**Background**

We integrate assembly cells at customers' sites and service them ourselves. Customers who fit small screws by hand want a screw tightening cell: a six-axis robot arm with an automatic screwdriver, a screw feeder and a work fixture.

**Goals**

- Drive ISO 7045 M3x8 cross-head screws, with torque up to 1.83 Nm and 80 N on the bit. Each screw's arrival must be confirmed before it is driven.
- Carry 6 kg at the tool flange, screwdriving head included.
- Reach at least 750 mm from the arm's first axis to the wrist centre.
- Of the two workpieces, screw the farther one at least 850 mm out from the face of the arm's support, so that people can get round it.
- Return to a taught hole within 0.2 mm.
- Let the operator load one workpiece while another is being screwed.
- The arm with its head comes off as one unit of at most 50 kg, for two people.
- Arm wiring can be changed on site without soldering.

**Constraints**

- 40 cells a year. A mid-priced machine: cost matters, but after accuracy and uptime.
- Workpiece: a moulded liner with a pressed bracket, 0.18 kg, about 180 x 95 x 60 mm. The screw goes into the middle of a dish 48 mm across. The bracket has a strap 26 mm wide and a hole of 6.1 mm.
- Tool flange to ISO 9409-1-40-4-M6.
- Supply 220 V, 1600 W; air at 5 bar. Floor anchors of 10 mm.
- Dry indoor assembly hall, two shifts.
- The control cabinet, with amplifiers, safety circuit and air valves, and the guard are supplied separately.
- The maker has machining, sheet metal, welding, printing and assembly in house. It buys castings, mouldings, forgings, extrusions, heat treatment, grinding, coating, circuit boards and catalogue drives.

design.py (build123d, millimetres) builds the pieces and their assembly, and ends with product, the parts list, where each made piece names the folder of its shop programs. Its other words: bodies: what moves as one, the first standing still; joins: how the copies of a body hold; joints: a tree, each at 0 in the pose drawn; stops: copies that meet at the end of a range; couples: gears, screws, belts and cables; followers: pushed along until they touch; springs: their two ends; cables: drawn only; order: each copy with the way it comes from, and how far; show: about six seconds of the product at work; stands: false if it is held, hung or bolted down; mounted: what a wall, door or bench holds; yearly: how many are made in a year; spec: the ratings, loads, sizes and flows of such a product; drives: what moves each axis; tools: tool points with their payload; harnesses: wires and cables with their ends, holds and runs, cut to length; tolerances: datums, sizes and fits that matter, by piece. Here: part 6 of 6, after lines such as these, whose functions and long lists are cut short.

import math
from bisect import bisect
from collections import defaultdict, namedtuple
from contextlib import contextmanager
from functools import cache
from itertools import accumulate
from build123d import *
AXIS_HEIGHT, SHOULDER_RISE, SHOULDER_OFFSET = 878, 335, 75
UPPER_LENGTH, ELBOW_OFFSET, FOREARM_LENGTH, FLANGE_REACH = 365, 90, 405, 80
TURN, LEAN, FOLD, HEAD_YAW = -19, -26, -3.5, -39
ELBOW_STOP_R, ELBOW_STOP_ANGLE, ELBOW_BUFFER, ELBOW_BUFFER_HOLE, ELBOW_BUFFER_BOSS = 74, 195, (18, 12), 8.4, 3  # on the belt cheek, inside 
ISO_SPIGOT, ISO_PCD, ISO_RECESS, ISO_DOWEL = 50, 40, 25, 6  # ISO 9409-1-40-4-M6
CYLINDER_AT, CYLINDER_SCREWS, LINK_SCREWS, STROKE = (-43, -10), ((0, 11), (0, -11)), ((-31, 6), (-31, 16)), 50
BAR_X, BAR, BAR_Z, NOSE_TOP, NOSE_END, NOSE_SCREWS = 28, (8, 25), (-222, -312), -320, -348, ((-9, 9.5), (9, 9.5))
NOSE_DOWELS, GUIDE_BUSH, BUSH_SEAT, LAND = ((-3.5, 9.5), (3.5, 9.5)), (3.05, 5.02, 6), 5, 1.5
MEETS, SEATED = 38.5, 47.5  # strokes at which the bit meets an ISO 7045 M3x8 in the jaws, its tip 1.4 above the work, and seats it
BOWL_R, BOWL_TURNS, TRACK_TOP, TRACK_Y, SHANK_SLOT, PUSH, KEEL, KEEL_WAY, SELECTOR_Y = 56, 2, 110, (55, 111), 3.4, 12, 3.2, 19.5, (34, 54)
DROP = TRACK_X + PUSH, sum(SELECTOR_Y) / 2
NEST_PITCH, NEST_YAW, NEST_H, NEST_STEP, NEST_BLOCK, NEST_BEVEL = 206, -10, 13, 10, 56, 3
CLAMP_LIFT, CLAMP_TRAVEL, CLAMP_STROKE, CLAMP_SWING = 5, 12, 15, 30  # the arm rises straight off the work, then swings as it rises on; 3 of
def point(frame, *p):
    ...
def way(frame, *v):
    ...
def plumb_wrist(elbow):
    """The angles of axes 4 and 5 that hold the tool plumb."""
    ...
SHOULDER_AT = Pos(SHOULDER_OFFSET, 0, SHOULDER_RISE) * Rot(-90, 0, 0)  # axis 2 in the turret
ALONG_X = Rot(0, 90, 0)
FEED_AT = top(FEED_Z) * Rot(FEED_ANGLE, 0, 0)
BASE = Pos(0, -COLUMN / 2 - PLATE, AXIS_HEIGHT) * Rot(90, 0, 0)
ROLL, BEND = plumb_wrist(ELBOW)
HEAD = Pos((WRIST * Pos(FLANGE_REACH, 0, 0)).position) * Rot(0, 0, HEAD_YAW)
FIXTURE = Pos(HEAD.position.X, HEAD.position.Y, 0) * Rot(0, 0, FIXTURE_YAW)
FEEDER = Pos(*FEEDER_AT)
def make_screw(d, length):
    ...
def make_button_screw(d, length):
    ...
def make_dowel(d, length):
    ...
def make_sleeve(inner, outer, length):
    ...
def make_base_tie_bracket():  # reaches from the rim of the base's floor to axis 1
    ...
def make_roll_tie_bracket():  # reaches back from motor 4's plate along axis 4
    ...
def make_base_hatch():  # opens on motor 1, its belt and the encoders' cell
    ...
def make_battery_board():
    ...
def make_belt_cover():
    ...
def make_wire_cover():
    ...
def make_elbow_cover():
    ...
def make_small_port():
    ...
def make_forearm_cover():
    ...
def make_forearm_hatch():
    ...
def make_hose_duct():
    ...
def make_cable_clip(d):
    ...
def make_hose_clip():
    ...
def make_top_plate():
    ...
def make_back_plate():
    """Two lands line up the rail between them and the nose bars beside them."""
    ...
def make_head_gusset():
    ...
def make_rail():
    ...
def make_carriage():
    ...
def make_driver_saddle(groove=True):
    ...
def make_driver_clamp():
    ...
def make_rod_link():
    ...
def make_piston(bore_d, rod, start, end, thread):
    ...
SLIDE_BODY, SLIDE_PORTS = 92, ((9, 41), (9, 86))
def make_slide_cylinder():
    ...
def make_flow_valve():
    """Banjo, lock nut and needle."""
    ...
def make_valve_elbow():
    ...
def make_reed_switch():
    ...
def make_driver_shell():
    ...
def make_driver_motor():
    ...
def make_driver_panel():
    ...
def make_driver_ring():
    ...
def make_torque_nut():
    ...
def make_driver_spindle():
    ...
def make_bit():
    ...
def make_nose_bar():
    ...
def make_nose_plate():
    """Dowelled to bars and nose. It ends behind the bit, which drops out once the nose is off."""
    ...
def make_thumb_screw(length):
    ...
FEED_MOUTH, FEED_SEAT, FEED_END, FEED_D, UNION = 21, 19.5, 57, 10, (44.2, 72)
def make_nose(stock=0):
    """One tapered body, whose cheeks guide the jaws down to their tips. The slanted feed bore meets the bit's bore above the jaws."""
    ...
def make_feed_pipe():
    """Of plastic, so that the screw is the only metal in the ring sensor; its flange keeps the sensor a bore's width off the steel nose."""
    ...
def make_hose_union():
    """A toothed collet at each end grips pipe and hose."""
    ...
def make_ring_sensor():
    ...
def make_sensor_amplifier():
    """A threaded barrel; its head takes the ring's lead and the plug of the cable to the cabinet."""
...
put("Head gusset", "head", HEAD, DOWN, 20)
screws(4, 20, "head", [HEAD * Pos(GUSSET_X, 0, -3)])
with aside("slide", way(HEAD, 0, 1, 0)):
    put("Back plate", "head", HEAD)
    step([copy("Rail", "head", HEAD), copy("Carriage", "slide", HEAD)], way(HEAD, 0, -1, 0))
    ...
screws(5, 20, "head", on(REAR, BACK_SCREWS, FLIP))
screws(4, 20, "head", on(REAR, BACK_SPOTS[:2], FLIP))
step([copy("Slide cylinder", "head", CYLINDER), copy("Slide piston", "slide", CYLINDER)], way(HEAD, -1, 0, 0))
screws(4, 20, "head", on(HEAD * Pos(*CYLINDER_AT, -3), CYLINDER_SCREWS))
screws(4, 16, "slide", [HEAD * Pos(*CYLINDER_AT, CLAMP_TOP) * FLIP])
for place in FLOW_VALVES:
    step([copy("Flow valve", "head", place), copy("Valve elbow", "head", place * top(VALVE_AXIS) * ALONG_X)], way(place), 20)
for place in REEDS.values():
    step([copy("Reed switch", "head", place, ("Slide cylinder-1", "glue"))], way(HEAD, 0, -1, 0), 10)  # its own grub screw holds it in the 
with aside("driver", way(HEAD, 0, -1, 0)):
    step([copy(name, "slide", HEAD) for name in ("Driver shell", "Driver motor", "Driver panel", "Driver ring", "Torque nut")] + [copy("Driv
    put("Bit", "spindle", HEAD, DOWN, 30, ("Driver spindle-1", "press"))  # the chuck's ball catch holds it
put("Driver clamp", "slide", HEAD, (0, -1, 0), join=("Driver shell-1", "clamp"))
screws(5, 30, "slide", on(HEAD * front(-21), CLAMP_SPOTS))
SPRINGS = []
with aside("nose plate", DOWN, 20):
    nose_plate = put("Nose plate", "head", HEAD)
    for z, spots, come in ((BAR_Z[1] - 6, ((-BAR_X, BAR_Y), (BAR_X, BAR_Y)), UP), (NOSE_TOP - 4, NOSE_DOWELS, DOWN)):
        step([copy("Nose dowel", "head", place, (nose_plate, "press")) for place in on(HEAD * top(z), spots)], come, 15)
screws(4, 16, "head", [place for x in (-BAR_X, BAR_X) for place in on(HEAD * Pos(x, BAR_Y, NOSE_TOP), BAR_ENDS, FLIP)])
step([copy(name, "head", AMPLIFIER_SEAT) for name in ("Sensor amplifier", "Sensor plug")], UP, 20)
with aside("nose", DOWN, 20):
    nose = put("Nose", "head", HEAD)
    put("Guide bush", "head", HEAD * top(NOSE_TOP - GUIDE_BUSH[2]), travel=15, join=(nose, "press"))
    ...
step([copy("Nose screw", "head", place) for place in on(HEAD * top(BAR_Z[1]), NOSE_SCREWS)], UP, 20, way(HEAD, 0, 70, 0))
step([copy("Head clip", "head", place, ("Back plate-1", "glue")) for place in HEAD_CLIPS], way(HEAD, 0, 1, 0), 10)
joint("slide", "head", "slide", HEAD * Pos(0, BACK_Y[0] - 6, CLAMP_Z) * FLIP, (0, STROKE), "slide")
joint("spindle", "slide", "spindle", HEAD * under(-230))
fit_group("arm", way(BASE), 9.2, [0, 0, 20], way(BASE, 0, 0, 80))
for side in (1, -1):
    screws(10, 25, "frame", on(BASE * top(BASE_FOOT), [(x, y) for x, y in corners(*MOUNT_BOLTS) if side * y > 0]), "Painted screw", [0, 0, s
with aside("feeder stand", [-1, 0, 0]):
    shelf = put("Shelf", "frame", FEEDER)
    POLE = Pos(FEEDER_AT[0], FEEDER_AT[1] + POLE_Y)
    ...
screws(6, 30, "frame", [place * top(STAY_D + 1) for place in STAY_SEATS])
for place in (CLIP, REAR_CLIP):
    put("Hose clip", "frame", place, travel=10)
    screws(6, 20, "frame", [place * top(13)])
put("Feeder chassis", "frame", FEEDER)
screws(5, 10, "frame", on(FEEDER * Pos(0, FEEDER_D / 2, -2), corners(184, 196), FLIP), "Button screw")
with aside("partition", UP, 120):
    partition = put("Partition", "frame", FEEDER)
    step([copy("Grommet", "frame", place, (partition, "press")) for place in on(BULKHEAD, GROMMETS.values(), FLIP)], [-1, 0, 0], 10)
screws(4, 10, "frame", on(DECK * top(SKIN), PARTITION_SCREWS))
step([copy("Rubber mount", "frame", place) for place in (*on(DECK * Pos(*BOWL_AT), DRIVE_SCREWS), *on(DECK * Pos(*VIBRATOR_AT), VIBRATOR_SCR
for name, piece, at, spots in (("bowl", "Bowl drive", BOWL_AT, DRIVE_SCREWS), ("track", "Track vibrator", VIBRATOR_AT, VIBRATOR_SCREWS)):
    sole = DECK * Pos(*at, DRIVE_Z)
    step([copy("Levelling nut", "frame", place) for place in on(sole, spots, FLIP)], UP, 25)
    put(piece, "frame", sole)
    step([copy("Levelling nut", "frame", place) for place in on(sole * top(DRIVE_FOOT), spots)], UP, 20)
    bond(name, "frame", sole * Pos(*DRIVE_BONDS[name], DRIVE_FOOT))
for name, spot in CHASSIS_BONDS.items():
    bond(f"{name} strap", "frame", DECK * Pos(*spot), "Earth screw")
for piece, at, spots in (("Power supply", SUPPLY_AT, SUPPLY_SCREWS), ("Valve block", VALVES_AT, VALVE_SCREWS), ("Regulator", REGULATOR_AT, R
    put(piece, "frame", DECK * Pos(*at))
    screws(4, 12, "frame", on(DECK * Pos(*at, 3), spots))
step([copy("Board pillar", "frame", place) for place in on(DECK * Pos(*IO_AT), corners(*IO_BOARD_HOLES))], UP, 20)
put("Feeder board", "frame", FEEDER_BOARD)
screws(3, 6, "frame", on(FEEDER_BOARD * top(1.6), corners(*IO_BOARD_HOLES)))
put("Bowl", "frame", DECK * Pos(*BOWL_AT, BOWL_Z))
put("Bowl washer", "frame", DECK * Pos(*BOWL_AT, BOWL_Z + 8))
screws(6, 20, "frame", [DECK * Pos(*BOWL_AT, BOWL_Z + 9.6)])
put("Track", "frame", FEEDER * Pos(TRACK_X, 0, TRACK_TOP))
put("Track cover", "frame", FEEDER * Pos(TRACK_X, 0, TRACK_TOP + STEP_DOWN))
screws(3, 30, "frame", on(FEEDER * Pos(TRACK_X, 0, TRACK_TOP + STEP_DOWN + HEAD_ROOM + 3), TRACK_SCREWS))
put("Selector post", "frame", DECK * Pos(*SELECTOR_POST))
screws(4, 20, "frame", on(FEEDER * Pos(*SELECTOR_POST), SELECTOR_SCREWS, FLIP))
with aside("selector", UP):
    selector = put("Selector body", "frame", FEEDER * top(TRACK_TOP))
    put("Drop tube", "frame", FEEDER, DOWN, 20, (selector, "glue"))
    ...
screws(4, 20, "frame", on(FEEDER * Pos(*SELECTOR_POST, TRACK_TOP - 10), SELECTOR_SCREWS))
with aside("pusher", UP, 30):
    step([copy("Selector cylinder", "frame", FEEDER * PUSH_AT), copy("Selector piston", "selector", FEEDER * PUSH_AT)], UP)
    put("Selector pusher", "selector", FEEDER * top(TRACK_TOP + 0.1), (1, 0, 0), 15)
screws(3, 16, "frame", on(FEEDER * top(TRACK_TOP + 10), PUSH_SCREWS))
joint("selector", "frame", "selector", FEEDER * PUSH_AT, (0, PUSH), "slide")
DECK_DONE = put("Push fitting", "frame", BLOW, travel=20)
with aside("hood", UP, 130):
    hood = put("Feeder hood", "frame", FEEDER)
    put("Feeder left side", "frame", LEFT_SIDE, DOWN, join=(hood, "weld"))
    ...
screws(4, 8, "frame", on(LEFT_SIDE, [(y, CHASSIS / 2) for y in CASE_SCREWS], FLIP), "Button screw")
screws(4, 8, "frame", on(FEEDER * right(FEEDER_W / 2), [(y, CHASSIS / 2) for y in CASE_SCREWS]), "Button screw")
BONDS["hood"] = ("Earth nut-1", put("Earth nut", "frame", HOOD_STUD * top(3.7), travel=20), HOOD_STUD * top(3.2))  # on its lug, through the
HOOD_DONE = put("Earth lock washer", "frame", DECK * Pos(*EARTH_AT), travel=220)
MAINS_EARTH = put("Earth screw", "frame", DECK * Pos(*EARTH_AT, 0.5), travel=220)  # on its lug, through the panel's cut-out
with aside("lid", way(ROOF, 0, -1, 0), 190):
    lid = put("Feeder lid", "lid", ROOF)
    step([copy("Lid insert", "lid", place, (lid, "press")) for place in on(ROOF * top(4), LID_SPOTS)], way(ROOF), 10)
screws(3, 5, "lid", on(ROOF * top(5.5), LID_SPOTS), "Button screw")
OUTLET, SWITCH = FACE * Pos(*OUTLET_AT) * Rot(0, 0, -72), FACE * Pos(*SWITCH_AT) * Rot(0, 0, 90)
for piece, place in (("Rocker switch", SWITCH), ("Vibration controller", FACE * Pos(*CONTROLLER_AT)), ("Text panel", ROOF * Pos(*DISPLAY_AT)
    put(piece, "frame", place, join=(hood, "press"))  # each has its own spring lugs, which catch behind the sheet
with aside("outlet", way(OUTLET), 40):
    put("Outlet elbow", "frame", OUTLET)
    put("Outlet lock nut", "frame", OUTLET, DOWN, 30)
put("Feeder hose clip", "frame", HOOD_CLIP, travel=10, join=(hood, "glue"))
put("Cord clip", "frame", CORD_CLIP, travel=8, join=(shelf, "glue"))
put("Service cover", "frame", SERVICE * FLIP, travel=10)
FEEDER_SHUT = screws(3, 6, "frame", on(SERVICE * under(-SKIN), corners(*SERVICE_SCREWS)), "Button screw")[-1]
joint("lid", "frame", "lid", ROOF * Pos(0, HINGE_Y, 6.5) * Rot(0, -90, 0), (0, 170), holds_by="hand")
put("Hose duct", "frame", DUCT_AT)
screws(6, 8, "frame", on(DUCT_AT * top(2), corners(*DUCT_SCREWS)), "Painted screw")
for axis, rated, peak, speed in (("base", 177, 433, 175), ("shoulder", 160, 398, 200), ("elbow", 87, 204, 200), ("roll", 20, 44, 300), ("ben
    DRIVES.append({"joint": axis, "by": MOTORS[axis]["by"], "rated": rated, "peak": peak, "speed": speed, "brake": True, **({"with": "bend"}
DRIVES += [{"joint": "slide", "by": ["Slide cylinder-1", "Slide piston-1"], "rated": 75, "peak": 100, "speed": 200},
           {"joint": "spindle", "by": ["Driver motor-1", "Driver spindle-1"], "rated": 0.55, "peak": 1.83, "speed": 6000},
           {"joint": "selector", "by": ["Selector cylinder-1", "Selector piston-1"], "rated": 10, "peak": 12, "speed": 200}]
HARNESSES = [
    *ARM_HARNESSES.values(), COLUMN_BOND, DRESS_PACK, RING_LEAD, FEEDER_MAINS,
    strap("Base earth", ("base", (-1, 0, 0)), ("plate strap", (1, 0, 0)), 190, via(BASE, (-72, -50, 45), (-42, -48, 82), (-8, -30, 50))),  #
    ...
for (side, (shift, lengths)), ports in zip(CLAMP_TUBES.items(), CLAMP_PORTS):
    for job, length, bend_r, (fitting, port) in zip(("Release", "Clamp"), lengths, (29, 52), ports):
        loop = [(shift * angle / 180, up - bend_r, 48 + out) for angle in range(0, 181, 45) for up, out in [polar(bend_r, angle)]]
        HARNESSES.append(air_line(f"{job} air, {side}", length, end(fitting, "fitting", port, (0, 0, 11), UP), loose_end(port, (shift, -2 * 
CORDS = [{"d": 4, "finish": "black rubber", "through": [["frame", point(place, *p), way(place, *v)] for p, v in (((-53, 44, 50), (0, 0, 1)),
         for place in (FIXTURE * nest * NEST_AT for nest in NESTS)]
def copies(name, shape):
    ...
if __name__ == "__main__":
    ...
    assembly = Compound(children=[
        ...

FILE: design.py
        PLACES["Battery board"][0] * make_battery_board(),  # Battery board-1
        PLACES["Base hatch"][0] * make_base_hatch(),  # Base hatch-1
        *copies("Button screw M4x8", make_button_screw(4, 8)),  # Button screw M4x8
        PLACES["Belt cover"][0] * make_belt_cover(),  # Belt cover-1
        *copies("Painted screw M4x16", make_screw(4, 16)),  # Painted screw M4x16
        *copies("Forearm cover", make_forearm_cover()),  # Forearm cover
        *copies("Screw M4x16", make_screw(4, 16)),  # Screw M4x16
        PLACES["Wire cover"][0] * make_wire_cover(),  # Wire cover-1
        *copies("Forearm hatch", make_forearm_hatch()),  # Forearm hatch
        *copies("Plug washer", make_sleeve(5.3, 15, 1.2)),  # Plug washer
        *copies("Painted screw M5x8", make_screw(5, 8)),  # Painted screw M5x8
        *copies("Screw M4x6", make_screw(4, 6)),  # Screw M4x6
        PLACES["Elbow cover"][0] * make_elbow_cover(),  # Elbow cover-1
        PLACES["Flange dowel"][0] * make_dowel(ISO_DOWEL, 16),  # Flange dowel-1
        PLACES["Top plate"][0] * make_top_plate(),  # Top plate-1
        *copies("Screw M6x16", make_screw(6, 16)),  # Screw M6x16
        PLACES["Head gusset"][0] * make_head_gusset(),  # Head gusset-1
        *copies("Screw M4x20", make_screw(4, 20)),  # Screw M4x20
        *copies("Screw M4x25", make_screw(4, 25)),  # Screw M4x25
        PLACES["Back plate"][0] * make_back_plate(),  # Back plate-1
        PLACES["Rail"][0] * make_rail(),  # Rail-1
        PLACES["Carriage"][0] * make_carriage(),  # Carriage-1
        PLACES["Driver saddle"][0] * make_driver_saddle(),  # Driver saddle-1
        *copies("Screw M3x8", make_screw(3, 8)),  # Screw M3x8
        *copies("Nose bar", make_nose_bar()),  # Nose bar
        PLACES["Rod link"][0] * make_rod_link(),  # Rod link-1
        PLACES["Slide cylinder"][0] * make_slide_cylinder(),  # Slide cylinder-1
        PLACES["Slide piston"][0] * make_piston(16, 8, SLIDE_BODY - STROKE - 22, SLIDE_ROD, 4),  # Slide piston-1
        *copies("Flow valve", make_flow_valve()),  # Flow valve
        *copies("Reed switch", make_reed_switch()),  # Reed switch
        PLACES["Driver shell"][0] * make_driver_shell(),  # Driver shell-1
        PLACES["Driver motor"][0] * make_driver_motor(),  # Driver motor-1
        PLACES["Driver panel"][0] * make_driver_panel(),  # Driver panel-1
        PLACES["Driver ring"][0] * make_driver_ring(),  # Driver ring-1
        PLACES["Torque nut"][0] * make_torque_nut(),  # Torque nut-1
        PLACES["Driver spindle"][0] * make_driver_spindle(),  # Driver spindle-1
        PLACES["Bit"][0] * make_bit(),  # Bit-1
        PLACES["Driver clamp"][0] * make_driver_clamp(),  # Driver clamp-1
        PLACES["Nose plate"][0] * make_nose_plate(),  # Nose plate-1
        *copies("Nose dowel", make_dowel(3, 10)),  # Nose dowel
        PLACES["Nose"][0] * make_nose(),  # Nose-1
        PLACES["Feed pipe"][0] * make_feed_pipe(),  # Feed pipe-1
        PLACES["Guide bush"][0] * make_sleeve(*GUIDE_BUSH),  # Guide bush-1
        PLACES["Ring sensor"][0] * make_ring_sensor(),  # Ring sensor-1
        PLACES["Hose union"][0] * make_hose_union(),  # Hose union-1
        *copies("Jaw spring", make_sleeve(3, 4, 7.5)),  # Jaw spring
        *copies("Jaw", make_jaw()),  # Jaw
        *copies("Jaw pin", make_dowel(3, 24)),  # Jaw pin
        *copies("Nose screw", make_thumb_screw(16)),  # Nose screw
        *copies("Painted screw M10x25", make_screw(10, 25)),  # Painted screw M10x25
        PLACES["Shelf"][0] * make_shelf(),  # Shelf-1
        PLACES["Pole"][0] * make_pole(),  # Pole-1
        PLACES["Stay"][0] * make_stay(),  # Stay-1
        *copies("Stay sleeve", make_stay_sleeve()),  # Stay sleeve
        PLACES["Stay plug"][0] * make_stay_plug(),  # Stay plug-1
        PLACES["Pole foot"][0] * make_pole_foot(),  # Pole foot-1
        *copies("Screw M6x30", make_screw(6, 30)),  # Screw M6x30
        *copies("Hose clip", make_hose_clip()),  # Hose clip
        *copies("Screw M6x20", make_screw(6, 20)),  # Screw M6x20
        PLACES["Feeder chassis"][0] * make_feeder_chassis(),  # Feeder chassis-1
        *copies("Button screw M5x10", make_button_screw(5, 10)),  # Button screw M5x10
        *copies("Rubber mount", make_rubber_mount()),  # Rubber mount
        PLACES["Bowl drive"][0] * make_bowl_drive(),  # Bowl drive-1
        PLACES["Nut M4"][0] * make_nut(4),  # Nut M4-1
        PLACES["Track vibrator"][0] * make_track_vibrator(),  # Track vibrator-1
        PLACES["Power supply"][0] * make_footed_unit(28, 62, 51, 35),  # Power supply-1
        *copies("Screw M4x12", make_screw(4, 12)),  # Screw M4x12
        PLACES["Valve block"][0] * make_footed_unit(26, 40, 42, 25),  # Valve block-1
        PLACES["Regulator"][0] * make_regulator(),  # Regulator-1
        PLACES["Feeder board"][0] * make_feeder_board(),  # Feeder board-1
        PLACES["Bowl"][0] * make_bowl(),  # Bowl-1
        PLACES["Bowl washer"][0] * make_sleeve(6.4, 18, 1.6),  # Bowl washer-1
        PLACES["Track"][0] * make_track(),  # Track-1
        PLACES["Track cover"][0] * make_track_cover(),  # Track cover-1
        *copies("Screw M3x30", make_screw(3, 30)),  # Screw M3x30
        PLACES["Partition"][0] * make_partition(),  # Partition-1
        *copies("Grommet", make_grommet()),  # Grommet
        PLACES["Level sensor"][0] * make_sensor(5),  # Level sensor-1
        PLACES["Nut M5"][0] * make_nut(5),  # Nut M5-1
        PLACES["Selector post"][0] * make_selector_post(),  # Selector post-1
        PLACES["Selector body"][0] * make_selector_body(),  # Selector body-1
        PLACES["Drop tube"][0] * make_drop_tube(),  # Drop tube-1
        PLACES["Screw sensor"][0] * make_sensor(4),  # Screw sensor-1
        PLACES["Selector cylinder"][0] * make_selector_cylinder(),  # Selector cylinder-1
        PLACES["Selector piston"][0] * make_selector_piston(),  # Selector piston-1
        PLACES["Selector pusher"][0] * make_selector_pusher(),  # Selector pusher-1
        *copies("Screw M3x16", make_screw(3, 16)),  # Screw M3x16
        *copies("Panel nut", make_panel_nut()),  # Panel nut
        PLACES["Feeder hood"][0] * make_feeder_hood(),  # Feeder hood-1
        PLACES["Feeder left side"][0] * make_feeder_left_side(),  # Feeder left side-1
        PLACES["Feeder right side"][0] * make_feeder_right_side(),  # Feeder right side-1
        *copies("Clinch nut", make_clinch_nut()),  # Clinch nut
        *copies("Button screw M3x5", make_button_screw(3, 5)),  # Button screw M3x5
        PLACES["Button screw M4x12"][0] * make_button_screw(4, 12),  # Button screw M4x12-1
        *copies("Earth nut", make_nut(4)),  # Earth nut
        PLACES["Cable gland"][0] * make_panel_fitting(6.5),  # Cable gland-1
        PLACES["Air inlet"][0] * make_panel_fitting(0, 12),  # Air inlet-1
        PLACES["Signal socket"][0] * make_panel_fitting(0, 12),  # Signal socket-1
        PLACES["Fuse holder"][0] * make_fuse_holder(),  # Fuse holder-1
        PLACES["Lid strip"][0] * make_lid_strip(),  # Lid strip-1
        *copies("Fixed leaf", make_hinge_leaf(True)),  # Fixed leaf
        *copies("Lid leaf", make_hinge_leaf(False)),  # Lid leaf
        *copies("Button screw M3x10", make_button_screw(3, 10)),  # Button screw M3x10
        *copies("Nut M3", make_nut(3)),  # Nut M3
        *copies("Earth screw", make_screw(4, 8)),  # Earth screw
        PLACES["Feeder lid"][0] * make_feeder_lid(),  # Feeder lid-1
        *copies("Lid insert", make_lid_insert()),  # Lid insert
        PLACES["Rocker switch"][0] * make_rocker_switch(),  # Rocker switch-1

        PLACES["Vibration controller"][0] * make_vibration_controller(),  # Vibration controller-1
        PLACES["Text panel"][0] * make_text_panel(),  # Text panel-1
        PLACES["Outlet elbow"][0] * make_outlet_elbow(),  # Outlet elbow-1
        PLACES["Feeder hose clip"][0] * make_cable_clip(10),  # Feeder hose clip-1
        PLACES["Cord clip"][0] * make_cable_clip(6.3),  # Cord clip-1
        PLACES["Service cover"][0] * make_service_cover(),  # Service cover-1
        *copies("Button screw M3x6", make_button_screw(3, 6)),  # Button screw M3x6
        PLACES["Hose duct"][0] * make_hose_duct(),  # Hose duct-1
        *copies("Edge bar", make_edge_bar()),  # Edge bar
        PLACES["Base tie bracket"][0] * make_base_tie_bracket(),  # Base tie bracket-1
        PLACES["Roll tie bracket"][0] * make_roll_tie_bracket(),  # Roll tie bracket-1
        *copies("Levelling nut", make_levelling_nut()),  # Levelling nut
        PLACES["Weld nut"][0] * make_weld_nut(),  # Weld nut-1
        PLACES["Outlet lock nut"][0] * make_nut(12),  # Outlet lock nut-1
        *copies("Painted screw M6x8", make_screw(6, 8)),  # Painted screw M6x8
        PLACES["Small port"][0] * make_small_port(),  # Small port-1
        *copies("Valve elbow", make_valve_elbow()),  # Valve elbow
        PLACES["Sensor amplifier"][0] * make_sensor_amplifier(),  # Sensor amplifier-1
        PLACES["Sensor plug"][0] * make_sensor_plug(),  # Sensor plug-1
        *copies("Beam side", make_beam_side()),  # Beam side
        *copies("Clamp pad", make_clamp_pad()),  # Clamp pad
        *copies("Button screw M5x20", make_button_screw(5, 20)),  # Button screw M5x20
        PLACES["Beam back"][0] * make_beam_back(),  # Beam back-1
        PLACES["Beam foot"][0] * make_beam_foot(),  # Beam foot-1
        PLACES["Tread rim"][0] * make_tread_rim(),  # Tread rim-1
        PLACES["Elbow buffer"][0] * make_sleeve(8, *ELBOW_BUFFER),  # Elbow buffer-1
    ])


def reach(dx, dy, lift):
    """The six axis values that hold the head plumb, dx along the table, dy across it and lift above its place as drawn."""
    target = Pos(Vector(way(FIXTURE, dx, dy, lift))) * HEAD
    x, y, z = point(BASE.inverse() * target, 0, 0, FLANGE_REACH)
    turn, out, up = math.degrees(math.atan2(y, x)), math.hypot(x, y) - SHOULDER_OFFSET, z - SHOULDER_RISE
    span, fore = math.hypot(out, up), math.hypot(FOREARM_LENGTH, ELBOW_OFFSET)
    corner = lambda a, b, opposite: math.degrees(math.acos((a * a + b * b - opposite ** 2) / (2 * a * b)))
    lean = math.degrees(math.atan2(out, up)) - corner(UPPER_LENGTH, span, fore)
    fold = 90 + math.degrees(math.atan2(ELBOW_OFFSET, FOREARM_LENGTH)) - corner(UPPER_LENGTH, fore, span)
    elbow = BASE * Rot(0, 0, turn) * SHOULDER_AT * Rot(0, 0, lean + fold)
    roll, bend = plumb_wrist(elbow)
    flange = math.degrees(math.atan2(*way((elbow * Rot(roll, 0, 0) * Rot(0, 0, bend) * ALONG_X).inverse() * target, 1, 0, 0)[1::-1]))
    angles = (turn - TURN, lean - LEAN, fold - FOLD, roll - ROLL, bend - BEND, (flange - FLANGE_TURN + 180) % 360 - 180)
    return {axis: round(angle, 2) for axis, angle in zip(MOTORS, angles)}


def drive_screw(turns):
    """The bit meets the screw, pushes it through the jaws and runs it down; then the next screw is blown in."""
    jaws = lambda angle: {"right jaw": angle, "left jaw": angle}
    return [{"move": {"slide": MEETS}, "seconds": 0.25}, {"move": {"slide": SEATED, "spindle": 360 * turns, **jaws(3)}, "seconds": 0.6},
            {"move": {"slide": 0, "selector": PUSH, **jaws(0)}, "seconds": 0.4}]


def travel(spots):
    return [{"move": {**reach(*spot), "selector": 0}, "seconds": 0.35} for spot in spots]


def work_clamp(name, opening):
    """The arm lifts straight off the work and swings clear, or swings in and comes down."""
    return [{"move": {name: (opening - CLAMPS_OPEN[name]) * CLAMP_TRAVEL}, "seconds": 0.4}]


WAY_OVER = ((0, 0, 0), (0, 0, 50), (0, 0, 105), (-NEST_PITCH / 2, 0, 105), (-NEST_PITCH, 0, 90), (-NEST_PITCH, 0, 40), (-NEST_PITCH, 0, 0))  # over the right clamp
next(j for j in JOINTS if j["name"] == "right clamp")["after"] = reach(*WAY_OVER[3])  # a clamp opens once the head has left its nest

product = {
    "name": "Screw tightening robot arm cell",
    "yearly": 40,
    "pieces": {name: piece for name, piece in PIECES.items() if name in PLACES},
    "bodies": dict(BODIES),
    "joins": JOINS,
    "joints": JOINTS,
    "couples": COUPLES,
    "springs": SPRINGS,
    "stops": STOPS + [{"joint": drive["joint"], "at": at, "between": drive["by"]}
                      for drive in DRIVES for j in JOINTS if j["name"] == drive["joint"] in ("slide", "selector") for at in j["range"]],
    "followers": FOLLOWERS,
    "drives": DRIVES,
    "tools": [{"on": "Tool flange-1", "at": point(HEAD), "payload_kg": 6}],
    "tolerances": {"together": [["Nose plate", "Nose"]]},  # their dowel holes are reamed through both, before the nose is hardened
    "harnesses": HARNESSES,
    "cables": CORDS,
    "order": BENCHES[0],
    "show": [*drive_screw(4), *work_clamp("left clamp", False), *travel(WAY_OVER[1:]), *work_clamp("right clamp", True), *drive_screw(8), *work_clamp("right clamp", False),
             *travel(WAY_OVER[-2::-1]), *work_clamp("left clamp", True)],
    "stands": False,
    "mounted": MOUNTED,
    "spec": {"grams": 100000,  # an estimate: arm 36 kg, head 3, column 33, feeder 10, fixture 18
             "volts": 220, "watts": 1600, "mates": [["Tool flange-1", "PCD 40"]],
             "work": [{"drive": "slide", "by": "fluid", "out": "slide", "travel": STROKE, "newtons": 80, "rated": 100}],
             "loads": [{"on": "Tool flange-1", "newtons": 60, "way": DOWN, "at": point(HEAD)}, {"joint": "spindle", "newton_metres": 1.83}],
             "flows": [{"of": "air", "bar": 0.5, "in": point(FEEDER, *DROP, TRACK_TOP - 6), "out": point(OUTLET, 0, -32, 27), "open": {"selector": PUSH}, "bore": 6},
                       {"of": "air", "bar": 0.5, "in": point(HEAD * FEED_AT, 0, 0, FEED_END - 2), "out": point(HEAD, 0, 0, NOSE_END + 1), "bore": 6}]},
}
